Subject: Soccer robots for the small-size league

Hello,

We are a university group working on team planning, and need RoboCup small-size soccer robots for our own experiments and for tournaments. We want twelve a year. Students assemble, program and repair them, so ordinary parts and good access matter more than looks. Please aim at €1,500 each for parts and shop work.

League rules: the robot fits a cylinder 180 mm across and 150 mm high. The ball is 43 mm and 46 g, and seen from above at most a fifth of it may lie within the robot's outline. The top carries the standard pattern for the overhead cameras: a 50 mm centre dot and four 40 mm dots on a radius of 65 mm, two 35 mm ahead of centre and two 35 mm to either side at the rear. Dots must be exchangeable.

On carpet it should reach 2.5 m/s in any direction, accelerate at 3 m/s² forwards and sideways, and weigh at most 2.8 kg. It must sense the ball, keep it while backing away at 2 m/s², shoot it flat at 5 m/s, and lob it 2 m.

Robots collide and balls come back hard. Whatever shoots must take 750 N straight back, whatever holds the ball 250 N straight back, and whatever lobs it 400 N backwards and down at 45°. Someone will lean on the top with 150 N.

We own the batteries: two-cell packs, 7.4 V, 2,200 mAh, 105 x 34 x 19 mm. Two in series give 14.8 V and should last a ten-minute half. We want to swap them without tools, and to change a wheel by undoing one screw. Anything above 60 V must be covered, and must fall below 60 V within 30 s of switching off.

We make our own thin side cover; please leave fixing holes for it near the lower rim.

Regards,
The robotics group

**Design reasoning**

**What the match asks of each axis**

At the 2.8 kg limit, 3 m/s² takes 8.4 N. A 5 m/s shot puts 0.58 J into the ball. A 2 m lob at 45° needs √(2 × 9.81) = 4.4 m/s, or 0.45 J. All this must share a 180 mm circle with two 105 mm packs, so the layout is mostly a matter of stacking.

| Choice | Taken | Alternative, and why it loses |
|---|---|---|
| Wheels | four omni wheels | Three need a grip coefficient of 0.61 for 3 m/s² sideways; four need 0.53 |
| Drive | one spur stage, 62:18 | Direct drive needs 85 mN m from a motor rated at 55 |
| Shot | solenoid fed by capacitors | A 20 mm spring stroke needs 145 N at the start, plus a winder and latch |
| Solenoids | round above flat | Two round 22 mm coils would reach 50.6 mm up, into capacitors that start at 41.3 |
| Housings | printed nylon | A €3,000 mould over 12 robots adds €250 to each |

**Wheels around a mouth**

The front wheels stand 55° from straight ahead, beside an 80 mm mouth; the rear ones stand at 135°. Sideways, the four push with 2 cos 55° + 2 cos 45° = 2.56 times one wheel's force. Each therefore needs 3.3 N, or 0.085 N m at its 26 mm radius. The flat 30 W motor gives 55 mN m × 62/18, about 0.18 N m after losses. At the driver's 5 A limit it gives 0.41.

At 1,200 rpm the rim runs at 3.3 m/s, which is also the robot's speed in its slowest direction.

A motor on the wheel's axis would hang to 4.6 mm above the carpet, below the base plate. Offset by the 20 mm gear centres, it sits 13.6 mm higher. At peak, the tooth force is 125/4.5 = 28 N.

The axle is a stub in the motor mount. With 150 N at the middle of the lid, the front wheels carry the most, about 49 N each, 10 mm out from the mount: 490 N mm on the 4.2 mm relief, or 67 MPa. Of the wheel's two 695 bearings, the outer one lies almost under the rollers and carries slightly more than that load, while the inner one is pressed lightly the other way.

Each wheel has 15 rollers. Between two of them the axle drops by 0.55 mm.

**Holding a ball without hiding it**

A 15 mm rubber bar, 37 mm above the carpet, gives the ball backspin, and the carpet then drives the ball against the bar. Backing away at 2 m/s² needs a grip of at least 0.2 between ball and carpet. The bar's 14 mN m gives 1.9 N at its surface.

Motor and bar need 18.5 mm between their axes to clear each other. Gears of 18 and 20 teeth span only 9.5, so an idler joins them.

The frame tilts back by 5° against rubber dampers to soften a pass. Even then the ball reaches only 8.7 mm inside the lid's edge, which covers 15% of it.

With 250 N at mid-span, the 6 mm shaft sees 250 × 84/4 = 5,250 N mm, or 248 MPa. That calls for heat-treated alloy steel.

The ball sensor works by reflection. The kick plate's riser fills the middle, so an LED and a receiver stand on each side of it.

**Two shots from one small space**

The battery alone would drive 14.8/1.4 = 11 A through the kick coil. Four 1,200 µF capacitors at 190 V store 87 J and drive about 100 A.

- **Flat shot.** An estimated mean pull of 110 N over 20 mm gives 2.2 J. The plate meets the ball after 10 mm. Counted as a blow without rebound, that leaves 1.8 J for about 70 g of moving parts and the ball, or roughly 5.5 m/s.
- **Lob.** A flat plunger 4 mm thick strikes a hinged 45° wedge. Its estimated 95 N over 20 mm gives 1.9 J, four times what the ball needs.

The kick plate's front rises to 22.3 mm, past the ball's centre even between rollers. At 17.8 it would meet the ball 3.7 mm below its centre and push about 10° upwards, so that a flat shot might hop. The sensor looks over this lip, and at full tilt its shroud clears it by 0.8 mm.

Both fronts must stay within a radius of 90 mm while the buffers give. Even before that, a kick plate 66 mm wide that started 69 mm from the centre would reach 94.9, and a wedge with square corners 92.9.

- **Kick plate.** It is 50 mm wide and starts at 62 mm. Fired without a ball, it squeezes its buffer, about 325 N/mm, by 4 mm, and its corners reach √(25² + 86²) = 89.6.
- **Wedge.** Its front edge is 40 mm wide, between slanting corners. The plunger strikes it with 95 N × 15.9 mm = 1.5 J. If all of that went into the wedge, its two tail buffers, about 230 N/mm together, would give by 3.6 mm and let it swing by 35° instead of 20°. Its corners would then reach √(20² + 87.4²) = 89.7.

A ball that returns while the kick plate is out meets it 7.5 mm below the rod's axis; with the plate at rest, the bar meets the ball first. That bends the rod with 5,600 N mm, or 60 MPa, and the push itself adds 10. The blow ends in an upright rest behind the plunger and, once the buffer there has given by 1 mm at about 325 N, in the front solenoid wall, on which the riser lands. Standing alone and taking the whole blow, the rest would load each of its two M3 screws with 750 × 19/(2 × 3) = 2,375 N, about where a stainless M3 yields. So it backs onto the rear post.

**Floors, from the carpet up**

The motors' tops lie at 61.0 mm, which puts the battery deck at 61.5. The mounts are also the pillars between base and deck. Above come packs, boards, radio and lid, to 148 mm. The decks that carry boards are ABS, so they cannot short them.

The lid is solid, 8 mm thick, with only a groove over the radio's leads. As a plate of 2,200 MPa ABS resting on the two side posts alone, it sags by about 1 mm under 150 N at its centre. The radio's plug stands 2.4 mm below it, and the leads pass 3 mm below the groove's ceiling. A 2 mm skin over a pocket of 70 mm radius would sag by 8 to 9 mm as a clamped disc in pure bending; stretching would reduce that, but the leads would pass only about 4 mm below it.

| Pieces | Material | Process, and what it asks |
|---|---|---|
| Base plate, battery deck | aluminium 6061-T6, 3 mm | laser; flat, holes countersunk afterwards |
| Board deck, upper deck, marker plate | ABS | laser; flat outlines, the board deck's screw holes countersunk afterwards |
| Mounts, solenoid walls and cheeks | 6061-T6 | milling from two sides; edges of mounts and cheeks tapped |
| Dribbler sides, wedge, kick plate | 7075-T6 | milling; they take the ball's blows |
| Wheel bodies, covers, rollers | 6061-T6 | turning, then slots milled in the discs |
| Axles, bar shaft | 42CrMo4 | turning from both ends |
| Wheel gears; pinions and dribbler gears | stainless 303; brass C360 | hobbing; teeth open at both ends |
| Round plunger; flat plunger | 11SMnPb30; S235 | turning; laser |
| Round bobbin | acetal | turning |
| Flat bobbin, trays, hood, capacitor holder | PA12 | powder printing; no tooling |

Motors, encoders, bearings, capacitors, O-rings and plugs are bought.

**Leads that let the boards lift**

Motor, encoder and coil leads rise through the open middle of the battery deck. Their loops let the electronics lift by 35 mm while plugged in. Each coil and the capacitor bank has its own XT60 plug. Unplugged while charged, the bank would keep its 87 J, so it needs bleed resistors of its own. To bring it from the charger's 196 V cut-off to below 60 V in 30 s, even with capacitors 20% over their nominal value, they may have 4.4 kΩ in all, and would give off 8.2 W at 190 V for as long as the bank is charged. How to shed that heat, or to connect them only when the plug is out, is still to be worked out. A printed hood covers the live parts of the kicker board, and small covers close the capacitors' pins.

**Bench groups first, batteries last**

Wheel drives, solenoids, capacitor bank and dribbler are each built on the bench. The solenoids go on the base first, then the bank, the dribbler and the four drives. Posts, battery deck, electronics, upper deck and lid follow.

One M2.5 screw in the axle's end frees a wheel. One thumb screw frees each pack, which slides out behind.

**Check against the brief**

| Target | Verdict |
|---|---|
| 180 x 150 mm | Height met, 148. Width at rest not shown: lid and marker plate are drawn at 180 with nothing in hand, so they must be made smaller by their tolerance, and gauged. Nor is it shown during a shot: the sums above put the corners at a radius of 89.7 at most, but rest on estimated pulls and buffer stiffness, so the reach of both kickers must be measured before release |
| 2.8 kg | Estimated at 2.5; to be weighed |
| 2.5 m/s, any direction | Met, 3.3 at rated wheel speed |
| 3 m/s² | Torque met; carpet grip of 0.53 to be tested |
| Ball covered by a fifth at most | Met, 15% at full tilt |
| Sense the ball; keep it at 2 m/s² | To be tested |
| Flat 5 m/s; lob 2 m | To be tested |
| 750 N on the kicker | Rod at 70 MPa; whole path to be tested |
| 250 N on the bar | Shaft at 248 MPa; frame and dampers to be tested |
| 400 N on the wedge | To be tested |
| 150 N on the lid | To be tested |
| Ten-minute half | Allows 13.2 A on average; to be tested |
| Covered above 60 V; below it in 30 s | Hood and covers fitted, joints under the board sealed; discharge to be tested. Missed by a bank that is unplugged while charged, for want of its bleed resistors |
| Battery and wheel changes | Met, once the side cover is out of the way: thumb screws; one screw. The cover therefore needs openings behind the packs, behind their plugs on the main board above, and at the wheels |
| Dot pattern, exchangeable | Met: 50 mm in the centre and four of 40 on a radius of 65, two 35 ahead and two 35 to either side at the rear; dots are only tacked on |
| Side cover | Met, four 2.5 mm holes |
| €1,500 | Not costed; parts and shop work are still to be priced. Laser-cut plates, printed housings and bought motors serve it |

Weak spots:

- A ball held more than 20 mm off centre meets a slanting corner of the wedge, and its lob may stray. Trials must show how far off centre the software may still allow a lob.
- The wedge clears the carpet by 2.5 mm, and by about 2 between rollers. Please tell us how deep your carpet's pile is and how far the wheels sink in.
- At full tilt the ball clears the wedge by only half a millimetre, so the tolerances of pivots, bar and wedge have to be added up first.

To the robotics group: the model that follows doesn't have the bank's bleed resistors yet, nor a lid with room for its tolerance, and both hold up its release. The openings are for you to cut in your cover.

design.py (build123d, millimetres) builds the pieces and their assembly, and ends with product, the parts list, where each made piece names the folder of its shop programs. Its other words: bodies: what moves as one, the first standing still; joins: how the copies of a body hold; joints: a tree, each at 0 in the pose drawn; stops: copies that meet at the end of a range; couples: gears, screws, belts and cables; followers: pushed along until they touch; springs: their two ends; cables: drawn only; order: each copy with the way it comes from, and how far; show: about six seconds of the product at work; bends: pressed aside as the other moves; yearly: how many are made in a year; spec: the ratings, loads, sizes and flows of such a product; drives: what moves each axis; tools: tool points with their payload. Part 1 of 3:

FILE: design.py
"""RoboCup small-size soccer robot (2014/2015), with its side cover off.

The mouth looks along -y. "Left" is the robot's own left, +x.
"""

import math

from build123d import *


# ---------------------------------------------------------------- threads and fits
PITCH = {2: 0.4, 2.5: 0.45, 3: 0.5, 4: 0.7, 5: 0.8}
CORE = {2: 1.6, 2.5: 2.05, 3: 2.5, 4: 3.3, 5: 4.2}
CLEAR = {2: 2.2, 2.5: 2.7, 3: 3.2, 4: 4.3}
SINK = 2.24  # ISO 10642 head over thread diameter
KEY = {2: 1.3, 2.5: 1.5, 3: 2, 4: 2.5}
LEAD = 0.3  # lead-in chamfer

# ---------------------------------------------------------------- decks, posts and lid
DECK_R, DECK_T, DECK_FLAT = 88, 3, 59
BASE_Z, BATTERY_DECK_Z, BOARD_DECK_Z, UPPER_DECK_Z = 7, 61.5, 87, 124  # undersides
FLOOR = BASE_Z + DECK_T  # the face that everything in the chassis stands on
POST_D, POST_R, POST_M = 8, 82, 4
POST_ANGLES = (94, -94, 180)  # from straight ahead
POST_STUD, POST_THREAD, POST_RELIEF = 9, 8, 2
MOUTH_HALF, MOUTH_BACK = 40.3, -56
HORN_X, HORN_FRONT = 49.2, -71.5
WHEEL_BAY_R, WHEEL_BAY_W = 70.8, 55
COVER_HOLE_D, COVER_HOLE_R, COVER_HOLE_ANGLES = 2.5, 83.7, (79, 107.5, -79, -107.5)
COIL_WINDOW_HALF, SPRING_SLOT_HALF = 18.2, 4.5
# The battery deck's opening, left half
DECK_OPENING = [(48, -DECK_FLAT - 1), (48, -40.4), (66.7, -13.7), (66.7, -3), (28, -3), (28, 7), (64, 7), (64, 24.4), (26, 62.4), (26, 71)]
CHANNEL_HALF, CHANNEL_FRONT, CHANNEL_BACK = 22.7, -52, 73  # cable opening in the board deck
LEAD_NOTCH_W, LEAD_NOTCH_Y = 12, 82.5  # the battery leads lie in notches of the board deck's rim
RADIO_HOLE, RADIO_HOLE_D = (0, 65), 12
LID_Z, LID_T, LID_R, LID_STEP_R, LID_FLAT, LID_RIM = 138, 8, 90, 88.5, 79, 2
LID_GROOVE, LID_SEAT, LID_M, LID_THREAD = (14, 5), 1, 3, 6.5  # the groove's width and depth
PUSH_HOLE_D, PUSH_HOLE_R = 10, 60  # the dots and the marker plate are pushed off from below, with a hex key
MARKER_T = 2
# SSL standard pattern: centre dot 50, outer dots 40 on a radius of 65
CENTRE_DOT_D, DOT_D, DOT_R, DOT_OFFSET, DOT_PLAY = 50, 40, 65, 35, 0.3
DOT_FAR = math.sqrt(DOT_R**2 - DOT_OFFSET**2)
FRONT_DOTS = [(s * DOT_FAR, -DOT_OFFSET) for s in (1, -1)]
REAR_DOTS = [(s * DOT_OFFSET, DOT_FAR) for s in (1, -1)]
MAGNET_D, MAGNET_H, MAGNET_SEAT_D = 8, 2, 8.2

# ---------------------------------------------------------------- wheel drives
# A drive's own frame: X along the rim, Y up from the axle, Z outward from the robot's centre
AXLE_Z = 26
# name, angle from straight ahead, side that the motor lies on, turn of the wheel
DRIVES = [("front left", 55, 1, -2.5), ("rear left", 135, -1, 11), ("rear right", -135, 1, 0), ("front right", -55, -1, 9)]
MOUNT_R, MOUNT_T, MOUNT_NEAR, MOUNT_FAR = 64, 6, 6, 28
MOUNT_SCREWS = (-1, 23.5)
MODULE, PINION_TEETH, GEAR_TEETH, BACKLASH = 0.5, 18, 62, 0.05
GEAR_CENTRES, MOTOR_ANGLE = MODULE * (PINION_TEETH + GEAR_TEETH) / 2, 43
MOTOR_X, MOTOR_Y = (GEAR_CENTRES * f(math.radians(MOTOR_ANGLE)) for f in (math.cos, math.sin))
# 45 mm flat motor: three M3 holes on a circle of 22, shaft 4
MOTOR_D, MOTOR_PCD, MOTOR_SHAFT, MOTOR_PILOT_D, MOTOR_PILOT_H = 42.8, 22, 4, 11, 1.3
MOTOR_FLANGE, MOTOR_GAP, MOTOR_L, MOTOR_FRONT, MOTOR_TAIL = 6.6, 1.1, 18, 9.5, 8
MOTOR_SCREW_ANGLE, SHAFT_FLAT = 30, 0.5
OUTLET_R, OUTLET_ANGLE, MOTOR_CABLE_D = 27.5, 30, 3  # the cable leaves a tab, so far from straight down
PINION_R, PINION_HUB_D, PINION_HUB, PINION_W, SET_SCREW_AT = 66.2, 7.6, 4.1, 3.4, 2
GEAR_R, GEAR_W = 71.3, 2.7
WHEEL_R, WHEEL_D, BODY_T, COVER_T = GEAR_R + GEAR_W, 46, 7, 3
WHEEL_PCD, WHEEL_M, WHEEL_SCREW_SUNK = 21, 2.5, 0.3
RECESS_D, RECESS_DEPTH = 14, 1.7
WHEEL_BEARING, BEARING_PROUD, BEARING_LIP_D = (5, 13, 4), 0.5, 11.4  # two of 695 pilot gear and cover
WHEEL_SEAT_D = WHEEL_BEARING[1] - 0.015  # N7
ROLLERS, ROLLER_R, SLOT_W, SLOT_R = 15, 20.5, 3.6, 14.7
ROLLER_D, ROLLER_W, ROLLER_BORE, TYRE_BORE, TYRE_CORD = 8.8, 3.2, 2.1, 7, 2
PIN_D, PIN_L, PIN_POCKET, PIN_DEPTH = 2, 6, (2.06, 6.8), 2.04
AXLE_M, AXLE_PITCH, AXLE_THREAD, AXLE_RELIEF, COLLAR_D, COLLAR_FLATS = 5, 0.5, 5.9, 0.9, 7.4, 6
COLLAR_L = WHEEL_R - BEARING_PROUD - MOUNT_R - MOUNT_T
JOURNAL_L = 2 * WHEEL_BEARING[2] - 0.1
ENCODER_D, ENCODER_L, ENCODER_SCREWS, ENCODER_HUB_D = 22, 10, 15, 8
BRACKET_R, BRACKET_T, BRACKET_W, BRACKET_FILLET, BRACKET_HOLE_D = 43, 2, 20, 3.2, 6
BRACKET_FOOT_Z, BRACKET_FOOT_T, BRACKET_M = 13.4, 5.8, 3  # the foot reaches under the motor to the mount
BRACKET_PIN, BRACKET_PIN_PITCH, BRACKET_PIN_OUT = (2.5, 8), 10, 3
CLIP_W, CLIP_T, CLIP_MOUTH = 6, 3, 2.2

# ---------------------------------------------------------------- dribbler; places are (y, z)
SIDE_X, SIDE_T, SIDE_FRONT, SIDE_BACK, SIDE_TOP, SIDE_HEEL, SIDE_CORNER = 40, 5, -76.5, -45, 60.5, 12.5, 10
FORK_TOP, FORK_BACK = 66.5, -48
TILT_AT, TILT_PIN_D, TILT_RANGE, TOE_R = (-70, 16), 3, 5, 5.5
REBATE, REBATE_FRONT, REBATE_BACK = 1.5, 20.3, 22.8  # the foot blocks lie in a rebate of the side plates
TILT_STOP, TILT_STOP_D, STOP_PIN_D = (-48.5, 16), 3.9, 2
BAR_AT, BAR_D, BAR_L = (-69, 37), 15, 78
BAR_CORE_D, BAR_SHOULDER_D, BAR_BEARING, BAR_HOLE_D, BAR_END_D = 6, 5.4, (4, 9, 4), 7.5, 3  # 684 bearings
BEAM_HOLE, BEAM_HOLE_D = (-74.3, 24), 2
BACK_T, BACK_BOTTOM, BACK_SCREWS, BACK_M = 5, 35.5, (40, 56.5), 2.5
RISER_NOTCH_HALF, RISER_NOTCH_TOP = 11, 37.5
CAN_ROOM_HALF, CAN_ROOM_BOTTOM, CAN_ROOM_DEPTH, CAN_ROOM_CORNER = 27.5, 43, 2, 3.5  # at full tilt the back plate clears the longest capacitor
SPINNER_AT, SPINNER_D, SPINNER_L = (-61.5, 55), 22, 35  # the dribbler's motor
SPINNER_BOSS_D, SPINNER_BOSS_H, SPINNER_SHAFT, SPINNER_PCD, SPINNER_SCREWS = 10, 1.5, 2, 17, (90, 330)
SPINNER_CAP_D, SPINNER_CAP_T, SPINNER_TAIL = 20.8, 2, 5
IDLER_TEETH, BAR_GEAR_TEETH, TRAIN_W, TRAIN_GAP = 24, 20, 3, 0.2
IDLER_BEARING, STUD_SHANK_D, STUD_HEAD_D, STUD_HEAD_H = (3, 7, 3), 2.5, 4, 0.8  # a 683 bearing
FOOT_IN, FOOT_OUT, FOOT_FRONT, FOOT_H = 43.7, 48.7, -75.5, 10
FOOT_LUG = [(FOOT_OUT, -44), (47.7, -43), (47.7, -37.7), (44.5, -35.5), (SIDE_X, -35.5), (SIDE_X, -43), (FOOT_IN, -43)]
FOOT_RELIEF_FRONT, FOOT_RELIEF_BACK, FOOT_RELIEF_X, FOOT_RELIEF_FLOOR = -64, -55, 47.1, 1
FOOT_SCREWS = [(2, 46.2, -66.4), (3, 43.3, -39.3)]  # thread, x, y
DAMPER, DAMPER_X, DAMPER_Z = (10, 19.3, 5), 18, 38  # 90 Shore A, drawn 0.3 into the back plate

# ---------------------------------------------------------------- kickers
CHIP_AT, CHIP_PIN_D, CHIP_RANGE = (-64, 24), 3, 20
CHIP_HALF, CHIP_ARM_T, CHIP_EDGE, CHIP_LAND = 39.7, 4, (-77.5, 2.5), 0.6  # set back so that the ramp stays clear of the ball at full tilt
CHIP_TOP, CHIP_BACK, CHIP_UNDER, CHIP_ARM_FRONT = 10.4, -63.5, 24, -68  # the underside rises at CHIP_UNDER degrees
CHIP_ARM_BACK, CHIP_ARM_TOP = -58.5, 31
KEEL_HALF, KEEL_UNDER = 30, 6  # the middle of the wedge is deeper than its ends
CHIP_CORNER = [(17, -78.5), (41, -70.5), (41, -78.5)]  # cut off, so that the swung wedge stays within the robot's circle
# Each arm's tail rests under the back plate, and lands on a buffer at the end of the swing
TAIL_BACK, TAIL_LAND, TAIL_BUFFER_AT = -45, 4, (37, -50.3)
# A spring between two posts holds the left tail up
SPRING_AT, SPRING_POSTS_Z = (33.4, -52.5), (28, 51.5)
SPRING_POST_SHANK, SPRING_POST_NECK, SPRING_POST_HEAD = (2, 3.8), (2.5, 4.6), (3.5, 0.8)  # diameter, length
WEDGE_SPRING = dict(wire=0.35, outer=3.6, active_coils=24, free_length=14.5, fitted_length=SPRING_POSTS_Z[1] - SPRING_POSTS_Z[0] - SPRING_POST_NECK[0])
ANVIL_HALF, ANVIL_L, ANVIL_TOP = 14, 2.5, 12
KICK_HALF, KICK_FRONT, KICK_END, KICK_TAPER, KICK_STEM_HALF = 25, -62, 3, 7.3, 10  # within the robot's circle at full stroke, with the buffer squeezed
KICK_BOTTOM, KICK_TOP, KICK_LIP_TOP, KICK_NOTCH_HALF, KICK_NOTCH_TOP = 12.3, 17.8, 22.3, 20, 13.4
RISER_BACK, RISER_T, RISER_TOP, RISER_FILLET, RISER_LEAD = -27, 5, 34, 2, 1
KICK_Z, KICK_STROKE, CHIP_Z, CHIP_STROKE = 29, 20, 12.2, 20
# Two walls and two cheeks make the solenoids' housing
WALL_FRONT, WALL_REAR, WALL_T, WALL_HALF, WALL_TOP = -26, 20, 6, 25, 40.4
CHEEK_X, CHEEK_SCREWS_Y, CHEEK_SCREWS_Z = WALL_HALF - WALL_T / 2, (-8, 8), (19.5, 32)
COIL_BAY, FLANGE_T = WALL_REAR - WALL_FRONT - WALL_T, 1.5
WALL_END = WALL_REAR + WALL_T
REST_HALF, REST_TOP, REST_SCREW_X = 12, 40, 7
REST_FRONT = POST_R - POST_D / 2 - 0.1 - WALL_T  # the rest backs onto the rear post
# Buffers of 90 Shore A
BUFFER_L, KICK_BUFFER, BUFFER_X = 11, (16, 22), 19.2
CHIP_BUFFER, REST_BUFFER = (9.5, BUFFER_L, 5), (10, 7, 5)
PLUNGER_D, BOBBIN_BORE, BOBBIN_TUBE_D, BOBBIN_SPIGOT_D, COIL_D = 9.85, 10, 12.2, 13, 22
IRON_FRONT, PLUNGER_M, PLUNGER_STUD, PLUNGER_RELIEF, PLUNGER_COLLAR_D, PLUNGER_COLLAR_L = 11, 5, 8, 2, 12.8, 3
PLUNGER_HEAD, PLUNGER_BACK = WALL_END + BUFFER_L + KICK_STROKE, REST_FRONT - BUFFER_L
KICK_SEAT_D, KICK_SEAT_DEPTH = 15.6, 2.5  # the spring is sunk into the wall, so that the buffer stops a shot before its coils close
KICK_SEAT_Y = WALL_END - KICK_SEAT_DEPTH
KICK_SPRING = dict(wire=0.9, outer=15, active_coils=7, free_length=40.5, fitted_length=PLUNGER_HEAD - KICK_SEAT_Y)
SLAB_W, SLAB_T, SLAB_PLAY, SLAB_TUBE, SLAB_COIL = 27, 4, 0.25, 0.8, 2.4  # the flat chip plunger
SLAB_FRONT, SLAB_BACK, SLAB_EAR_HALF = 9, REST_FRONT - REST_BUFFER[1], 24
NOSE_FRONT, NOSE_T, DOVETAIL, DOVETAIL_GAP = -47.6, 3, (8, 12, 5), 0.15  # dovetail: neck, head, length
SLAB_WINDOW, TONGUE, TONGUE_HEAD = (9.5, 25.5, 57), (5.8, 21.5), (12, 3.5)  # width, front, back; width, length
CHIP_SPRING = dict(wire=0.5, outer=8.5, active_coils=13, free_length=48, fitted_length=SLAB_WINDOW[2] - WALL_END)
CHIP_COIL_L, BOBBIN_FOOT_HALF = 33, 16.5
GUARD_HALF, GUARD_WALL, GUARD_FLOOR, GUARD_Z, GUARD_TOP, GUARD_SCREW_X = 18, 0.85, 1.2, 5.4, 18, 12
GUARD_HOLE_D = 2.6  # ISO 273 coarse for M2

# ---------------------------------------------------------------- electrics
# Snap-in cans of size 25 x 40 measure 25.4 over the sleeve, and 26 x 42 at most
CAP_D, CAP_L, CAP_X, CAP_Z, CAP_FRONT, CAP_BACK, CAP_PINS = 25.4, 40, 13.3, 54, -40.5, 68, 10
BAY_FRONT, BAY_BACK = CAP_FRONT + CAP_L, CAP_BACK - CAP_L  # all leads from below rise between the two pairs
HOLDER_T, HOLDER_BACK, HOLDER_SCREW_Y, BAND_BORE, BAND_T, BAND_W = 3.6, 50, 7.5, 26.4, 1.4, 7
BOARD_T = 1.6
CAP_BOARD, CAP_LEADS, CAP_JOINT_ROOM, CAP_COVER_H, CAP_COVER_WALL = (35, 25), (2.2, 10.5), (23.4, 2), 3.4, 0.8
BATTERY, BATTERY_X, BATTERY_FRONT, BATTERY_EDGE = (34, 105, 19), 41.5, -44, 2
TRAY_T, TRAY_PLAY, TRAY_NOTCH = 1.5, 0.6, (18, 3)
TRAY_HOLES, TRAY_SUNK = ((-8, 2), (8, 2), (0, 54)), 0.2  # nylon screws, so that no metal lies under the pouch
TRAY_RAIL, TRAY_END, TRAY_FLARE = (1.2, 3), (2, 5), (1.5, 8)  # rails and front wall: thickness, height; the rails open so wide over so long
BATTERY_Y, BATTERY_Z, BATTERY_BACK = BATTERY_FRONT + BATTERY[1] / 2, BATTERY_DECK_Z + DECK_T + TRAY_T, BATTERY_FRONT + BATTERY[1]
FOAM, FOAM_SQUEEZE = (20, 8, 4), 1.2  # drawn into the pack's end
PAD, PAD_RAMP, PAD_FRONT = (6, 40, 3), (12, 1.5), -40  # soft foam, drawn 1 into the pack's top; the ramp's length and drop
STOP_AT, STOP_T, STOP_H, STOP_FOOT = (39, 72.3), 2.3, 10.5, (11, 5.5)  # the thumb screw's place; the foot's width and height
STOP_FACE = BATTERY_BACK + FOAM[2] - FOAM_SQUEEZE
KNOB, CLINCH_NUT = (12, 2.5), (4.2, 0.9, 6.3, 1.5)  # DIN 653 M3; the nut's shank and body
MAIN_Z, MAIN_R, MAIN_FLAT, MAIN_WINDOW = 92, 83, 54.3, (35, 17)
KICKER_Z, KICKER_HALF, KICKER_FRONT, KICKER_BACK = 99.7, 56, -38.7, 61
STACK_X, STACK_Y, SPACER_D = 28, (-27, 49), 7
BLOCK_IN, BLOCK_OUT, BLOCK_FRONT, BLOCK_BACK = 16.5, 31, -36, 2
HEADER_AT, HEADER = (25.2, -11), (5, 12.7)  # 2 x 5 at 2.54
BLOCK_POCKET, BLOCK_RELIEF = (9.4, 13.9), (-22, -10.5, 2.5)  # room for the header's tails; front, back and height of that for the drive plug's pins
STACK_GAP, SOCKET_H = KICKER_Z - MAIN_Z - BOARD_T, 3.6
HOOD_HALF, HOOD_LEG, HOOD_FRONT, HOOD_BACK, HOOD_H, HOOD_WALL, HOOD_TUNNEL = 39, 14.7, -32.5, 57, 15.3, 1.6, 1  # the tunnel's end wall stands ahead of the coil plugs' joints
RADIO, RADIO_Y, RADIO_SCREW_X = (112, 19), 6.5, 38
SENSOR_HALF, SENSOR_BOTTOM, SENSOR_TOP, SENSOR_SCREW = 29.5, 24.5, 42, (27, 38.6)
OPTICS_Z, LED_X, RECEIVER_X = 27.5, 25, 16.2  # an LED and a receiver on each side of the kick plate's riser
LED_ROOM, RECEIVER_ROOM = (5.4, 4, 2.4), (8.2, 6, 5.4)
SHROUD_T, SHROUD_DEPTH, SHROUD_WALL, SHROUD_EAR_X = 2, 10, 0.8, 24.5
SLIT, SLIT_DIP, SLIT_FLARE = (3, 1.5), 8, (3, 7)  # width and height; degrees down; how far an LED's and a receiver's open inward
DRIVE_PLUG, DRIVE_PLUG_X, DRIVE_PLUG_Y, DRIVE_PEGS = (21.6, 18, 7.4), 11.7, (-19.5, 53), 10.7  # their mouths look outward
COIL_PLUG, COIL_PLUG_KEY, COIL_PLUG_X, COIL_PLUG_Y, COIL_PITCH, COIL_PIN_D = (8.2, 15.5, 24), 2.6, 12.5, 10, 7.2, 4.5  # XT60
DRIBBLER_PLUG, DRIBBLER_PLUG_AT = (7.9, 9, 5.5), (-4.2, -42.5)
SENSOR_PLUG, SENSOR_PLUG_AT = (4.5, 9.9, 8), (5.5, -43)
SENSOR_SOCKET, SENSOR_SOCKET_AT = (8.3, 4.3, 7), (-24, 28.5)  # on the sensor board's back, under the damper
BATTERY_PLUG, BATTERY_PLUG_AT, BATTERY_PITCH = (10.2, 5.2, 15), (14, 69.5), 5
RADIO_PLUG, RADIO_PLUG_AT, RADIO_SOCKET_AT, RADIO_PITCH = (13.3, 4.3, 7), RADIO_HOLE, (-25, 11), 1.25
VOLTS, KICK_VOLTS = 14.8, 190

LOW = (Align.CENTER, Align.CENTER, Align.MIN)
HIGH = (Align.CENTER, Align.CENTER, Align.MAX)


# ================================================================ helpers
def polar(r, angle, about=(0, 0)):
    return (about[0] + r * math.cos(math.radians(angle)), about[1] + r * math.sin(math.radians(angle)))


def bearing_to(a, b):
    return math.degrees(math.atan2(b[1] - a[1], b[0] - a[0]))


def plan(angle, r, along=0):
    """The place at radius r and so far along the rim, at an angle from straight ahead."""
    return polar(along, angle, polar(r, angle - 90))


def mirrored(half):
    return [*half, *((-x, y) for x, y in reversed(half))]


def outline(points):
    """A polygon that faces up, whichever way round its corners are given."""
    area = sum(a[0] * b[1] - b[0] * a[1] for a, b in zip(points, points[1:] + points[:1]))
    return points if area > 0 else points[::-1]


def span(x0, x1, y0, y1, radius=0, mode=Mode.ADD):
    with Locations(((x0 + x1) / 2, (y0 + y1) / 2)):
        if radius:
            RectangleRounded(abs(x1 - x0), abs(y1 - y0), radius, mode=mode)
        else:
            Rectangle(abs(x1 - x0), abs(y1 - y0), mode=mode)


def bore(d, depth):
    Cylinder(d / 2, depth, align=HIGH, mode=Mode.SUBTRACT)


def tapped(m, depth):
    """A blind thread, drilled three pitches deeper."""
    bore(m, depth)
    bore(CORE[m], depth + 3 * PITCH[m])


def countersunk(m, depth, sunk=0, hole=None):
    top, d = SINK * m / 2 + sunk, hole or CLEAR[m]
    bore(d, depth)
    Cone(d / 2, top, top - d / 2, align=HIGH, mode=Mode.SUBTRACT)


def facing(x, y, z, way):
    """A place on a face whose outward normal is way."""
    return Location(Plane(origin=(x, y, z), z_dir=way))


def section(points):
    """A half section of (radius, z), to be revolved about Z."""
    return Plane.XZ * Face(Wire.make_polygon(outline(points)))


def ring_section(inner, outer, height, edge=0):
    r, R = inner / 2, outer / 2
    if not edge:
        return section([(r, 0), (R, 0), (R, height), (r, height)])
    return section([(r + edge, 0), (R, 0), (R, height), (r + edge, height), (r, height - edge), (r, edge)])


def spur(teeth):
    """An involute spur gear, 20 degrees, with a tooth on +X."""
    pitch = MODULE * teeth / 2
    base, root, tip = pitch * math.cos(math.radians(20)), pitch - 1.25 * MODULE, pitch + MODULE
    involute = lambda r: math.tan(math.acos(base / r)) - math.acos(base / r)
    half = lambda r: math.degrees((math.pi * MODULE / 2 - BACKLASH) / (2 * pitch) + involute(pitch) - involute(max(r, base)))
    flank, edges = (max(root, base), pitch, tip), []
    for k in range(teeth):
        a, step = 360 * k / teeth, 360 / teeth
        rise, fall = [polar(r, a - half(r)) for r in flank], [polar(r, a + half(r)) for r in flank[::-1]]
        edges += [Edge.make_three_point_arc(*rise), Edge.make_line(rise[2], fall[0]), Edge.make_three_point_arc(*fall)]
        floor = [fall[2], polar(root, a + half(root)), polar(root, a + step - half(root)), polar(flank[0], a + step - half(root))]
        edges += [Edge.make_line(p, q) for p, q in zip(floor, floor[1:]) if math.dist(p, q) > 1e-6]
    return Face(Wire(edges))


def in_mesh(turn, teeth, toward, other_teeth):
    """The turn of a gear that lies in the direction toward, and meshes with one that stands at turn."""
    return toward + 180 - (0.5 - (toward - turn) * teeth / 360) * 360 / other_teeth


def deck_outline(radius, flat):
    return Face(Wire.make_circle(radius)) - Face.make_rect(3 * radius, radius).moved(Location((0, -flat - radius / 2)))


POSTS = [plan(a, POST_R) for a in POST_ANGLES]
STACK = [(s * STACK_X, y) for y in STACK_Y for s in (1, -1)]
MOUNT_HOLES = [plan(a, MOUNT_R + MOUNT_T / 2, hand * t) for _, a, hand, _ in DRIVES for t in MOUNT_SCREWS]
BASE_HOLES = [  # thread, place, screw length
    *((3, p, 10) for p in MOUNT_HOLES),
    *((3, (s * CHEEK_X, y), 10) for y in CHEEK_SCREWS_Y for s in (1, -1)),
    *((3, (s * REST_SCREW_X, REST_FRONT + WALL_T / 2), 10) for s in (1, -1)),
    *((m, (s * x, y), 8 if m == 2 else 10) for m, x, y in FOOT_SCREWS for s in (1, -1)),
    *((POST_M, p, 10) for p in POSTS),
]
COVER_HOLES = [plan(a, COVER_HOLE_R) for a in COVER_HOLE_ANGLES]
GUARD_SCREWS = [(s * GUARD_SCREW_X, y + WALL_T / 2) for y in (WALL_FRONT, WALL_REAR) for s in (1, -1)]
TRAY_SCREWS = [(s * BATTERY_X + x, y) for s in (1, -1) for x, y in TRAY_HOLES]
STOPS = [(s * STOP_AT[0], STOP_AT[1]) for s in (1, -1)]
PUSH_HOLES = [(0, 0), (0, -PUSH_HOLE_R), *(polar(PUSH_HOLE_R, bearing_to((0, 0), p)) for p in FRONT_DOTS + REAR_DOTS)]
COIL_PLUGS = [(k * COIL_PLUG_X, COIL_PLUG_Y) for k in (-1, 0, 1)]  # capacitors, kick coil, chip coil
RADIO_SCREWS = [(s * RADIO_SCREW_X, RADIO_Y) for s in (1, -1)]
ROLLER_ANGLES = [-90 + 360 * k / ROLLERS for k in range(ROLLERS)]
WHEEL_SCREWS = [polar(WHEEL_PCD / 2, a) for a in ROLLER_ANGLES[2::5]]
BACK_Y = SIDE_BACK - BACK_T / 2

# The idler stands behind the line from the dribbler's motor to the bar
_reach = [MODULE * (IDLER_TEETH + n) / 2 for n in (PINION_TEETH, BAR_GEAR_TEETH)]
_apart = math.dist(SPINNER_AT, BAR_AT)
_swing = math.degrees(math.acos((_reach[0] ** 2 + _apart**2 - _reach[1] ** 2) / (2 * _reach[0] * _apart)))
IDLER_AT = polar(_reach[0], bearing_to(SPINNER_AT, BAR_AT) + _swing, SPINNER_AT)
WALL_SCREWS = [(s * CHEEK_X, z) for s in (1, -1) for z in CHEEK_SCREWS_Z]
TILT_STOP_HOLE = (TILT_STOP[0], TILT_STOP[1] + (TILT_STOP_D - STOP_PIN_D) / 2)


# ================================================================ chassis
def base_plate_sketch():
    with BuildSketch() as plate:
        Circle(DECK_R)
        for _, angle, _, _ in DRIVES:
            with Locations(Pos(*plan(angle, WHEEL_BAY_R)) * Rot(0, 0, angle)):
                Rectangle(WHEEL_BAY_W, DECK_R, align=(Align.CENTER, Align.MAX), mode=Mode.SUBTRACT)
        span(-DECK_R, DECK_R, -DECK_R, MOUTH_BACK, mode=Mode.SUBTRACT)
        for s in (1, -1):
            span(s * MOUTH_HALF, s * HORN_X, HORN_FRONT, WALL_FRONT)  # horns under the foot blocks
        span(-COIL_WINDOW_HALF, COIL_WINDOW_HALF, WALL_REAR - COIL_BAY - 0.3, WALL_REAR + 0.3, mode=Mode.SUBTRACT)
        span(-SPRING_SLOT_HALF, SPRING_SLOT_HALF, WALL_END, SLAB_WINDOW[2] + 1, 1, mode=Mode.SUBTRACT)
    return plate.sketch


def make_base_plate():
    with BuildPart() as part:
        extrude(base_plate_sketch(), DECK_T)
        for m, place, _ in BASE_HOLES:
            with Locations(facing(*place, 0, (0, 0, -1))):
                countersunk(m, DECK_T)
        with Locations(*COVER_HOLES):
            Hole(COVER_HOLE_D / 2)
        with Locations(*GUARD_SCREWS):
            Hole(1)
    return part.part


def battery_deck_sketch():
    with BuildSketch() as deck:
        add(deck_outline(DECK_R, DECK_FLAT))
        Polygon(*outline(mirrored(DECK_OPENING)), align=None, mode=Mode.SUBTRACT)
        fillet(deck.vertices().filter_by(lambda v: v.Y > 1 - DECK_FLAT and math.hypot(v.X, v.Y) < DECK_R - 1), 2)
        with Locations(*POSTS):
            Circle(CLEAR[POST_M] / 2, mode=Mode.SUBTRACT)
    return deck.sketch


def make_battery_deck():
    with BuildPart() as part:
        extrude(battery_deck_sketch(), DECK_T)
        with Locations(*((x, y, DECK_T) for x, y in MOUNT_HOLES)):
            countersunk(3, DECK_T)
        with Locations(*TRAY_SCREWS):
            Hole(1)
        with Locations(*STOPS):
            Hole(CLINCH_NUT[0] / 2)
    return part.part


def board_deck_sketch():
    with BuildSketch() as deck:
        add(deck_outline(DECK_R, DECK_FLAT))
        span(-CHANNEL_HALF, CHANNEL_HALF, CHANNEL_FRONT, CHANNEL_BACK, 2, mode=Mode.SUBTRACT)
        with Locations(*((s * BATTERY_PLUG_AT[0], LEAD_NOTCH_Y) for s in (1, -1))):
            RectangleRounded(LEAD_NOTCH_W, DECK_R, 2, align=(Align.CENTER, Align.MIN), mode=Mode.SUBTRACT)
        with Locations(*POSTS):
            Circle(CLEAR[POST_M] / 2, mode=Mode.SUBTRACT)
    return deck.sketch


def make_board_deck():
    with BuildPart() as part:
        extrude(board_deck_sketch(), DECK_T)
        with Locations(*(facing(x, y, 0, (0, 0, -1)) for x, y in STACK)):
            countersunk(3, DECK_T)
    return part.part


def make_upper_deck():
    with BuildPart() as part:
        extrude(deck_outline(DECK_R, DECK_FLAT), DECK_T)
        with Locations(*POSTS):
            Hole(CLEAR[POST_M] / 2)
        with Locations(*RADIO_SCREWS):
            Hole(CLEAR[2.5] / 2)
        with Locations(RADIO_HOLE):
            Hole(RADIO_HOLE_D / 2)
    return part.part


POST_LENGTHS = dict(
    lower=BATTERY_DECK_Z - FLOOR,
    middle=BOARD_DECK_Z - BATTERY_DECK_Z - DECK_T,
    upper=UPPER_DECK_Z - BOARD_DECK_Z - DECK_T,
    top=LID_Z + LID_SEAT - UPPER_DECK_Z - DECK_T,
)


def post_profile(level):
    """Each post above the lowest screws through a deck into the one below."""
    length, r, m, neck = POST_LENGTHS[level], POST_D / 2, POST_M / 2, POST_M / 2 - 0.5
    stud = [] if level == "lower" else [(0, -POST_STUD), (m - 0.5, -POST_STUD), (m, 0.5 - POST_STUD), (m, -POST_RELIEF), (neck, -POST_RELIEF), (neck, 0)]
    return [*(stud or [(0, 0)]), (r - 0.2, 0), (r, 0.2), (r, length - 0.2), (r - 0.2, length), (0, length)]


def post_socket(level):
    return (LID_M, LID_THREAD) if level == "top" else (POST_M, POST_THREAD)


def make_post(level):
    with BuildPart() as part:
        revolve(section(post_profile(level)), Axis.Z)
        with Locations((0, 0, POST_LENGTHS[level])):
            tapped(*post_socket(level))
        if level == "lower":
            with Locations(facing(0, 0, 0, (0, 0, -1))):
                tapped(POST_M, POST_THREAD + 1)
    return part.part


def make_lid_frame():
    """It is screwed to the posts. The marker plate hides the screws, and holds on their heads by its magnets."""
    with BuildPart() as part:
        extrude(deck_outline(LID_STEP_R, LID_FLAT), LID_T - LID_RIM)
        extrude(Pos(0, 0, LID_T - LID_RIM) * deck_outline(LID_R, LID_FLAT), LID_RIM)
        (x0, y0), (x1, y1) = RADIO_SOCKET_AT, RADIO_PLUG_AT
        with BuildSketch():  # a groove over the radio's leads
            SlotCenterPoint(((x0 + x1) / 2, (y0 + y1) / 2), (x1, y1), LID_GROOVE[0])
        extrude(amount=LID_GROOVE[1], both=True, mode=Mode.SUBTRACT)
        with Locations(*(facing(x, y, 0, (0, 0, -1)) for x, y in POSTS)):
            bore(POST_D + 0.3, LID_SEAT)
        with Locations(*((x, y, LID_T) for x, y in POSTS)):
            bore(MAGNET_SEAT_D, MAGNET_H)
        with Locations(*((x, y, LID_T - MAGNET_H) for x, y in POSTS)):
            countersunk(LID_M, LID_T)
        with Locations(*PUSH_HOLES):
            Hole(PUSH_HOLE_D / 2)
    return part.part


def make_marker_plate():
    with BuildPart() as part:
        extrude(deck_outline(LID_R, LID_FLAT), MARKER_T)
        Hole((CENTRE_DOT_D + DOT_PLAY) / 2)
        with Locations(*FRONT_DOTS, *REAR_DOTS):
            Hole((DOT_D + DOT_PLAY) / 2)
    return part.part


def make_dot(d):
    with BuildPart() as part:
        Cylinder(d / 2, MARKER_T, align=LOW)
    return part.part


# ================================================================ wheel drive
def outlet_angle(hand):
    return -90 - hand * OUTLET_ANGLE


def motor_holes(hand):
    """The mount is drilled for both ways round of the motor; every other hole takes a screw."""
    return [polar(MOTOR_PCD / 2, outlet_angle(hand) + MOTOR_SCREW_ANGLE + 60 * k, (hand * MOTOR_X, MOTOR_Y)) for k in range(6)]


MOUNT_BOTTOM, MOUNT_TOP = FLOOR - AXLE_Z, BATTERY_DECK_Z - AXLE_Z
TIGHT = 0.02  # holes for dowels are reamed so much under
# The encoder bracket's screw and dowels, from the motor's axis
BRACKET_SCREW = (0, BRACKET_FOOT_Z - AXLE_Z - MOTOR_Y)
BRACKET_PINS = [(s * BRACKET_PIN_PITCH / 2, BRACKET_SCREW[1]) for s in (1, -1)]
BRACKET_REACH = MOUNT_R - BRACKET_R


def make_motor_mount(hand):
    with BuildPart() as part:
        with BuildSketch():
            span(-MOUNT_NEAR, MOUNT_FAR, MOUNT_BOTTOM, MOUNT_TOP)
        extrude(amount=MOUNT_T)
        Hole(AXLE_M / 2)
        with Locations((MOTOR_X, MOTOR_Y)):
            Hole(MOTOR_PILOT_D / 2)
            with Locations(BRACKET_SCREW):
                Hole(BRACKET_M / 2)
            with Locations(*BRACKET_PINS):
                Hole((BRACKET_PIN[0] - TIGHT) / 2)
        with Locations(*(facing(x, MOUNT_BOTTOM, MOUNT_T / 2, (0, -1, 0)) for x in MOUNT_SCREWS)):
            tapped(3, 8.5)
        with Locations(*(facing(x, MOUNT_TOP, MOUNT_T / 2, (0, 1, 0)) for x in MOUNT_SCREWS)):
            tapped(3, 8.5)
        if hand < 0:
            mirror(about=Plane.YZ, mode=Mode.REPLACE)
        with Locations(*((x, y, MOUNT_T) for x, y in motor_holes(hand)[::2])):
            countersunk(3, MOUNT_T)
        with Locations(*motor_holes(hand)[1::2]):
            Hole(CLEAR[3] / 2)
    return part.part


def make_motor_stator():
    """Flange, Hall board and windings; the face is z = 0 and the leads leave on +X."""
    with BuildPart() as part:
        r, seam = MOTOR_D / 2, 1 - MOTOR_FLANGE
        revolve(section([(2.1, MOTOR_PILOT_H), (MOTOR_PILOT_D / 2 - 0.02, MOTOR_PILOT_H), (MOTOR_PILOT_D / 2 - 0.02, 0), (r, 0), (r, seam + 0.3), (r - 0.4, seam), (r, seam - 0.3),
                         (r, -MOTOR_FLANGE), (r - 3, -MOTOR_FLANGE), (r - 3, 3 - MOTOR_L), (2.1, 3 - MOTOR_L)]), Axis.Z)
        with BuildSketch(Plane.XY.offset(-MOTOR_FLANGE)):
            span(r - 2, OUTLET_R + 2, -2.5, 2.5)
        extrude(amount=2.5)
        with PolarLocations(MOTOR_PCD / 2, 3, MOTOR_SCREW_ANGLE):
            bore(3, 5)
    return part.part


def make_motor_rotor():
    with BuildPart() as part:
        r, s, rim = MOTOR_D / 2, MOTOR_SHAFT / 2, -MOTOR_FLANGE - MOTOR_GAP
        revolve(section([(0, MOTOR_FRONT), (s, MOTOR_FRONT), (s, 2.5 - MOTOR_L), (r - 2.5, 2.5 - MOTOR_L), (r - 2.5, rim), (r, rim), (r, 1.5 - MOTOR_L), (r - 1, 1.5 - MOTOR_L),
                         (r - 1.5, -MOTOR_L), (s, -MOTOR_L), (s, -MOTOR_L - MOTOR_TAIL), (0, -MOTOR_L - MOTOR_TAIL)]), Axis.Z)
        with Locations((s, 0, MOTOR_FRONT)):
            Box(2 * SHAFT_FLAT, MOTOR_SHAFT, 7, align=HIGH, mode=Mode.SUBTRACT)
    return part.part


def make_pinion(shaft, hub, width):
    """The hub takes an M2 set screw, which bears on the shaft's flat."""
    with BuildPart() as part:
        Cylinder(PINION_HUB_D / 2, hub, align=LOW)
        extrude(Pos(0, 0, hub) * spur(PINION_TEETH), width)
        Hole(shaft / 2)
        with Locations(facing(PINION_HUB_D / 2, 0, SET_SCREW_AT, (1, 0, 0))):
            bore(2, PINION_HUB_D / 2)
    return part.part


def axle_profile():
    m, j, end = AXLE_M / 2, WHEEL_BEARING[0] / 2 - 0.005, COLLAR_L + JOURNAL_L
    return [(0, -AXLE_THREAD), (m - 0.4, -AXLE_THREAD), (m, 0.4 - AXLE_THREAD), (m, -AXLE_RELIEF), (m - 0.4, -AXLE_RELIEF), (m - 0.4, 0), (COLLAR_D / 2, 0), (COLLAR_D / 2, COLLAR_L),
            (j, COLLAR_L), (j, end - LEAD), (j - LEAD, end), (0, end)]


def make_axle():
    with BuildPart() as part:
        revolve(section(axle_profile()), Axis.Z)
        with Locations(*((0, s * (COLLAR_FLATS / 2 + 1), COLLAR_L) for s in (1, -1))):  # spanner flats
            Box(COLLAR_D, 2, COLLAR_L, align=HIGH, mode=Mode.SUBTRACT)
        with Locations((0, 0, COLLAR_L + JOURNAL_L)):
            tapped(2.5, 6.5)
    return part.part


PILOT_D, PILOT_DEPTH = WHEEL_BEARING[1] + 0.02, BEARING_PROUD + 0.05


def make_wheel_gear():
    with BuildPart() as part:
        extrude(spur(GEAR_TEETH), GEAR_W)
        Hole(BEARING_LIP_D / 2)
        with Locations((0, 0, GEAR_W)):
            bore(PILOT_D, PILOT_DEPTH)
        with Locations(*(facing(x, y, 0, (0, 0, -1)) for x, y in WHEEL_SCREWS)):
            countersunk(WHEEL_M, GEAR_W, WHEEL_SCREW_SUNK)
    return part.part


def slotted_disc(corner):
    with BuildSketch() as disc:
        Circle(WHEEL_D / 2)
        with PolarLocations(SLOT_R, ROLLERS, ROLLER_ANGLES[0]):
            RectangleRounded(WHEEL_D / 2, SLOT_W, corner, align=(Align.MIN, Align.CENTER), mode=Mode.SUBTRACT)
    return disc.sketch


def make_wheel_body():
    with BuildPart() as part:
        extrude(slotted_disc(1.3), BODY_T)
        Hole(WHEEL_SEAT_D / 2)
        chamfer(part.edges().filter_by(GeomType.CIRCLE).filter_by(lambda e: abs(e.radius - WHEEL_SEAT_D / 2) < 0.01), LEAD)
        with BuildSketch(Plane.XY.offset(BODY_T)):  # pockets for the roller pins
            with PolarLocations(ROLLER_R, ROLLERS, ROLLER_ANGLES[0]):
                RectangleRounded(*PIN_POCKET, 0.8)
        extrude(amount=-PIN_DEPTH, mode=Mode.SUBTRACT)
        with Locations(*WHEEL_SCREWS):
            Hole(CLEAR[WHEEL_M] / 2)
    return part.part


def make_wheel_cover():
    with BuildPart() as part:
        extrude(slotted_disc(0.8), COVER_T)  # the slots' corners are rounded
        Hole(BEARING_LIP_D / 2)
        with Locations((0, 0, COVER_T)):
            bore(RECESS_D, RECESS_DEPTH)
        with Locations(facing(0, 0, 0, (0, 0, -1))):
            bore(PILOT_D, PILOT_DEPTH)
        with Locations(*WHEEL_SCREWS):
            Hole(WHEEL_M / 2)
    return part.part


def make_roller():
    with BuildPart() as part:
        Cylinder(ROLLER_D / 2, ROLLER_W)
        Torus((TYRE_BORE + TYRE_CORD) / 2, TYRE_CORD / 2, mode=Mode.SUBTRACT)
        Hole(ROLLER_BORE / 2)
    return part.part


def make_tyre():
    with BuildPart() as part:
        Torus((TYRE_BORE + TYRE_CORD) / 2, TYRE_CORD / 2)
    return part.part


def make_encoder_bracket():
    """Its origin is on the motor's axis, in the face that carries the encoder. Its foot is dowelled to the mount."""
    sole, instep = (BRACKET_SCREW[1] + s * BRACKET_FOOT_T / 2 for s in (-1, 1))
    with BuildPart() as part:
        with BuildSketch(Plane.YZ) as angle:
            top = ENCODER_D / 2
            Polygon(*outline([(top, 0), (top, BRACKET_T), (instep, BRACKET_T), (instep, BRACKET_REACH), (sole, BRACKET_REACH), (sole, 0)]), align=None)
            fillet(angle.vertices().sort_by_distance((instep, BRACKET_T, 0))[0], BRACKET_FILLET)
        extrude(amount=BRACKET_W / 2, both=True)
        Hole(BRACKET_HOLE_D / 2)
        with Locations(*((0, s * ENCODER_SCREWS / 2, BRACKET_T) for s in (1, -1))):
            countersunk(2, BRACKET_T)
        with Locations(BRACKET_SCREW):
            Hole(CLEAR[BRACKET_M] / 2)
        with Locations(*((x, y, BRACKET_REACH) for x, y in BRACKET_PINS)):
            bore(BRACKET_PIN[0] + TIGHT, BRACKET_PIN_OUT + 2)
    return part.part


def make_cable_clip():
    """It lies under the bracket's screw, either way up, and holds the motor's cable off the rotor."""
    x, y = polar(OUTLET_R, outlet_angle(-1))
    eye = (x, y - BRACKET_SCREW[1])
    with BuildPart() as part:
        with BuildSketch():
            SlotCenterPoint((eye[0] / 2, eye[1] / 2), eye, CLIP_W)
            Circle(CLEAR[BRACKET_M] / 2, mode=Mode.SUBTRACT)
            with Locations(eye):
                Circle(MOTOR_CABLE_D / 2, mode=Mode.SUBTRACT)
                Rectangle(CLIP_W, CLIP_MOUTH, align=(Align.MIN, Align.CENTER), mode=Mode.SUBTRACT)
        extrude(amount=CLIP_T)
    return part.part


def make_encoder_case():
    with BuildPart() as part:
        Cylinder(ENCODER_D / 2, ENCODER_L, align=HIGH)
        bore(ENCODER_HUB_D + 0.6, ENCODER_L - 3)
        with Locations(*((0, s * ENCODER_SCREWS / 2) for s in (1, -1))):
            bore(2, 5)
    return part.part


# ================================================================ dribbler
# Side plates are drawn in the robot's (y, z), with their thickness along x
def side_plate_sketch(motor_side):
    centre, heel = (SIDE_FRONT + TOE_R, TILT_AT[1]), (SIDE_BACK, SIDE_HEEL)
    toe = polar(TOE_R, bearing_to(centre, heel) - math.degrees(math.acos(TOE_R / math.dist(centre, heel))), centre)
    top = [(FORK_BACK, FORK_TOP), (SIDE_FRONT, FORK_TOP)] if motor_side else [(SIDE_FRONT, SIDE_TOP)]
    with BuildSketch() as plate:
        Polygon((SIDE_FRONT, TILT_AT[1]), toe, heel, (SIDE_BACK, SIDE_TOP), *top, align=None)
        if motor_side:  # the motor's boss seats in the end of the fork
            SlotCenterPoint((SIDE_FRONT, SPINNER_AT[1]), SPINNER_AT, SPINNER_BOSS_D, mode=Mode.SUBTRACT)
        else:
            fillet(plate.vertices().sort_by_distance((SIDE_FRONT, SIDE_TOP, 0))[0], SIDE_CORNER)
        with Locations(centre):
            Circle(TOE_R)
    return plate.sketch


REBATE_OUTLINE = [(SIDE_FRONT, FLOOR), (SIDE_BACK, FLOOR), (SIDE_BACK, REBATE_BACK), (SIDE_FRONT, REBATE_FRONT)]
SPINNER_HOLES = [polar(SPINNER_PCD / 2, a, SPINNER_AT) for a in SPINNER_SCREWS]
TILT_HOLE_D, CHIP_HOLE_D = TILT_PIN_D + 0.03, CHIP_PIN_D + 0.03  # reamed to run on the dowels
BAR_SEAT_D = BAR_BEARING[1] + 0.01  # H7: the side plates slide off the bar


def make_side_plate(motor_side):
    with BuildPart() as part:
        extrude(side_plate_sketch(motor_side), SIDE_T)
        with BuildSketch(Plane.XY.offset(0 if motor_side else SIDE_T - REBATE)):
            Polygon(*REBATE_OUTLINE, align=None)
        extrude(amount=REBATE, mode=Mode.SUBTRACT)
        holes = [(BAR_AT, BAR_HOLE_D), (TILT_AT, TILT_HOLE_D), (TILT_STOP_HOLE, TILT_STOP_D), (BEAM_HOLE, BEAM_HOLE_D), (CHIP_AT, CHIP_PIN_D - TIGHT)]
        holes += [((BACK_Y, z), CLEAR[BACK_M]) for z in BACK_SCREWS]
        for place, d in holes + [(IDLER_AT, STUD_SHANK_D)] * motor_side:
            with Locations(place):
                Hole(d / 2)
        with Locations(facing(*BAR_AT, SIDE_T * motor_side, (0, 0, 1 if motor_side else -1))):
            bore(BAR_SEAT_D, BAR_BEARING[2])
        if motor_side:
            with Locations(*(facing(y, z, 0, (0, 0, -1)) for y, z in SPINNER_HOLES)):
                countersunk(2, SIDE_T)
    return part.part


def make_back_plate():
    """Drawn in the robot's (x, z), with its thickness toward the front."""
    with BuildPart() as part:
        with BuildSketch():
            span(-SIDE_X, SIDE_X, BACK_BOTTOM, SIDE_TOP)
            span(-RISER_NOTCH_HALF - 2, RISER_NOTCH_HALF + 2, BACK_BOTTOM - 8, RISER_NOTCH_TOP, 3.5, mode=Mode.SUBTRACT)
        extrude(amount=BACK_T)
        with BuildSketch():
            span(-CAN_ROOM_HALF, CAN_ROOM_HALF, CAN_ROOM_BOTTOM, SIDE_TOP + 2 * CAN_ROOM_CORNER, CAN_ROOM_CORNER)
        extrude(amount=CAN_ROOM_DEPTH, mode=Mode.SUBTRACT)
        with Locations(*(facing(s * SIDE_X, z, BACK_T / 2, (s, 0, 0)) for s in (1, -1) for z in BACK_SCREWS)):
            tapped(BACK_M, 6.5)
        with Locations(*((s * SENSOR_SCREW[0], SENSOR_SCREW[1]) for s in (1, -1))):
            Hole(1)
        with Locations((SPRING_AT[0], SPRING_POSTS_Z[1])):
            Hole(SPRING_POST_SHANK[0] / 2)
    return part.part


def make_foot_block(hand):
    with BuildPart() as part:
        with BuildSketch() as sole:
            Polygon((FOOT_IN, FOOT_FRONT), (FOOT_OUT, FOOT_FRONT), *FOOT_LUG, align=None)
            fillet(sole.vertices().sort_by_distance((*FOOT_LUG[-1], 0))[0], 1.6)
        extrude(amount=FOOT_H)
        with BuildSketch(Plane.XY.offset(FOOT_RELIEF_FLOOR)):  # room for the wheel
            span(FOOT_RELIEF_X, FOOT_OUT + 5, FOOT_RELIEF_FRONT, FOOT_RELIEF_BACK, 1.6)
        extrude(amount=FOOT_H, mode=Mode.SUBTRACT)
        for (y, z), d in ((TILT_AT, TILT_PIN_D), (TILT_STOP, STOP_PIN_D)):
            with Locations(facing(FOOT_OUT, y, z - FLOOR, (1, 0, 0))):
                bore(d - TIGHT, FOOT_OUT - FOOT_IN)
        for m, x, y in FOOT_SCREWS:
            with Locations(facing(x, y, 0, (0, 0, -1))):
                tapped(m, 6) if m == 2 else bore(m, FOOT_H)
        if hand < 0:
            mirror(about=Plane.YZ, mode=Mode.REPLACE)
    return part.part


TRAIN_X = SIDE_X + SIDE_T + TRAIN_GAP  # the dribbler's gears lie outside the right side plate


def bar_shaft_profile():
    end, j, shoulder, core = BAR_END_D / 2 + 0.015, BAR_BEARING[0] / 2 - 0.01, BAR_SHOULDER_D / 2, BAR_CORE_D / 2
    tip, seat, grip = TRAIN_X + TRAIN_W, SIDE_X - 0.05, BAR_L / 2
    return [(0, -tip), (end - LEAD, -tip), (end, LEAD - tip), (end, -TRAIN_X), (j - 0.2, -TRAIN_X), (j, 0.2 - TRAIN_X), (j, -seat), (shoulder, -seat), (shoulder, -grip - LEAD), (core, -grip),
            (core, grip), (shoulder, grip + LEAD), (shoulder, seat), (j, seat), (j, TRAIN_X - 0.2), (j - 0.2, TRAIN_X), (0, TRAIN_X)]


def make_bar_shaft():
    with BuildPart() as part:
        revolve(section(bar_shaft_profile()), Axis.Z)
    return part.part


def make_ring(inner, outer, height):
    with BuildPart() as part:
        revolve(ring_section(inner, outer, height), Axis.Z)
    return part.part


def make_train_gear(teeth, hole):
    with BuildPart() as part:
        extrude(spur(teeth), TRAIN_W)
        Hole(hole / 2)
    return part.part


IDLER_SEAT_D = IDLER_BEARING[1] - 0.01  # N7

def idler_stud_profile():
    """Its head holds the bearing's inner ring on a shim, which keeps the gear off the side plate."""
    shank, j, top = (STUD_SHANK_D + TIGHT) / 2, IDLER_BEARING[0] / 2 - 0.005, TRAIN_GAP + IDLER_BEARING[2]
    return [(0, 0.2 - SIDE_T), (shank - LEAD, 0.2 - SIDE_T), (shank, 0.2 + LEAD - SIDE_T), (shank, 0), (j, 0), (j, top), (STUD_HEAD_D / 2, top), (STUD_HEAD_D / 2, top + STUD_HEAD_H), (0, top + STUD_HEAD_H)]


def make_idler_stud():
    with BuildPart() as part:
        revolve(section(idler_stud_profile()), Axis.Z)
    return part.part


def make_spinner_can():
    """The dribbler's motor: its face is z = 0."""
    with BuildPart() as part:
        r, boss, hole, floor = SPINNER_D / 2, SPINNER_BOSS_D / 2 - 0.02, SPINNER_SHAFT / 2 + 0.05, SPINNER_CAP_T - SPINNER_L
        revolve(section([(hole, SPINNER_BOSS_H), (boss, SPINNER_BOSS_H), (boss, 0), (r - 0.5, 0), (r, -0.5), (r, -SPINNER_L), (SPINNER_CAP_D / 2, -SPINNER_L), (SPINNER_CAP_D / 2, floor),
                         (3, floor), (3, -SPINNER_L - 1.5), (hole, -SPINNER_L - 1.5)]), Axis.Z)
        with PolarLocations(SPINNER_PCD / 2, 3, 180 - SPINNER_SCREWS[0]):
            bore(2, 4)
    return part.part


def make_spinner_cap():
    with BuildPart() as part:
        revolve(ring_section(6, SPINNER_CAP_D, SPINNER_CAP_T), Axis.Z)
        with PolarLocations(SPINNER_CAP_D / 2 - 1.3, 2):  # brush holders
            Box(2, 4, 0.8, align=HIGH)
        with Locations(*(facing(*polar(SPINNER_CAP_D / 2 - 3.5, a), 0, (0, 0, -1)) for a in (25, 155))):  # vents beside the brushes
            bore(1.2, SPINNER_CAP_T)
    return part.part


def make_spinner_shaft():
    with BuildPart() as part:
        front = SIDE_T + TRAIN_GAP + TRAIN_W
        with Locations((0, 0, front)):
            Cylinder(SPINNER_SHAFT / 2, front + SPINNER_L + SPINNER_TAIL, align=HIGH)
        with Locations((SPINNER_SHAFT / 2, 0, front)):
            Box(SHAFT_FLAT, SPINNER_SHAFT, 6, align=HIGH, mode=Mode.SUBTRACT)
    return part.part


def make_block(width, depth, height):
    with BuildPart() as part:
        Box(width, depth, height, align=LOW)
    return part.part


# ================================================================ kickers
def under_wedge(y, angle=CHIP_UNDER):
    return y, CHIP_EDGE[1] + (y - CHIP_EDGE[0]) * math.tan(math.radians(angle))


def under_tail(y):
    """The tail's underside lies flat on its buffer at the end of the swing."""
    drop, swing = CHIP_AT[1] - FLOOR - CHIP_BUFFER[0], math.radians(CHIP_RANGE)
    return y, CHIP_AT[1] - drop / math.cos(swing) + (y - CHIP_AT[0]) * math.tan(swing)


def chip_profiles():
    """The sections of the wedge's ends and of its keel, and the arms' outline, in (y, z): the face rises at 45 degrees."""
    y, z = CHIP_EDGE
    slope = lambda height: (y + height - z - CHIP_LAND, height)
    edge = [(y, z), (y, z + CHIP_LAND), slope(CHIP_TOP)]
    wedge, keel = ([*edge, (CHIP_BACK, CHIP_TOP), under_wedge(CHIP_BACK, angle)] for angle in (CHIP_UNDER, KEEL_UNDER))
    tail = [(TAIL_BACK - TAIL_LAND, BACK_BOTTOM), (TAIL_BACK, BACK_BOTTOM), under_tail(TAIL_BACK), under_tail(CHIP_ARM_BACK)]
    arm = [*edge, (CHIP_ARM_FRONT, CHIP_AT[1] + 2), (CHIP_AT[0] + 1, CHIP_ARM_TOP), *tail, under_wedge(CHIP_ARM_BACK)]
    return outline(wedge), outline(keel), outline(arm)


def make_chip_wedge():
    wedge, keel, arm = chip_profiles()
    with BuildPart() as part:
        for corners, half in ((wedge, CHIP_HALF), (keel, KEEL_HALF)):
            with BuildSketch(Plane.YZ):
                Polygon(*corners, align=None)
            extrude(amount=half, both=True)
        with BuildSketch(Plane.YZ.offset(-CHIP_HALF), Plane.YZ.offset(CHIP_HALF - CHIP_ARM_T)) as arms:
            Polygon(*arm, align=None)
            fillet(arms.vertices().sort_by_distance((*under_tail(CHIP_ARM_BACK), 0))[0], 1.6)
            with Locations(CHIP_AT):
                Circle(CHIP_HOLE_D / 2, mode=Mode.SUBTRACT)
        extrude(amount=CHIP_ARM_T)
        with BuildSketch(Plane.XY.offset(CHIP_TOP)):  # the anvil that the plunger strikes
            span(-ANVIL_HALF, ANVIL_HALF, CHIP_BACK - ANVIL_L, CHIP_BACK)
        extrude(amount=ANVIL_TOP - CHIP_TOP)
        with BuildSketch():
            for s in (1, -1):
                Polygon(*outline([(s * x, y) for x, y in CHIP_CORNER]), align=None)
        extrude(amount=CHIP_TOP, mode=Mode.SUBTRACT)
        with Locations(facing(CHIP_HALF, SPRING_AT[1], SPRING_POSTS_Z[0], (1, 0, 0))):
            bore(SPRING_POST_SHANK[0], CHIP_ARM_T)
    return part.part


def spring_post_profile():
    (shank, deep), (neck, long), (head, high) = ((d / 2, length) for d, length in (SPRING_POST_SHANK, SPRING_POST_NECK, SPRING_POST_HEAD))
    shank += TIGHT / 2
    return [(0, -deep), (shank - 0.2, -deep), (shank, 0.2 - deep), (shank, 0), (neck, 0), (neck, long), (head, long), (head, long + high), (0, long + high)]


def make_spring_post():
    with BuildPart() as part:
        revolve(section(spring_post_profile()), Axis.Z)
    return part.part


KICK_PLAN = mirrored([(KICK_HALF, KICK_FRONT), (KICK_HALF, KICK_FRONT + KICK_END), (KICK_STEM_HALF, KICK_FRONT + KICK_TAPER), (KICK_STEM_HALF, RISER_BACK)])
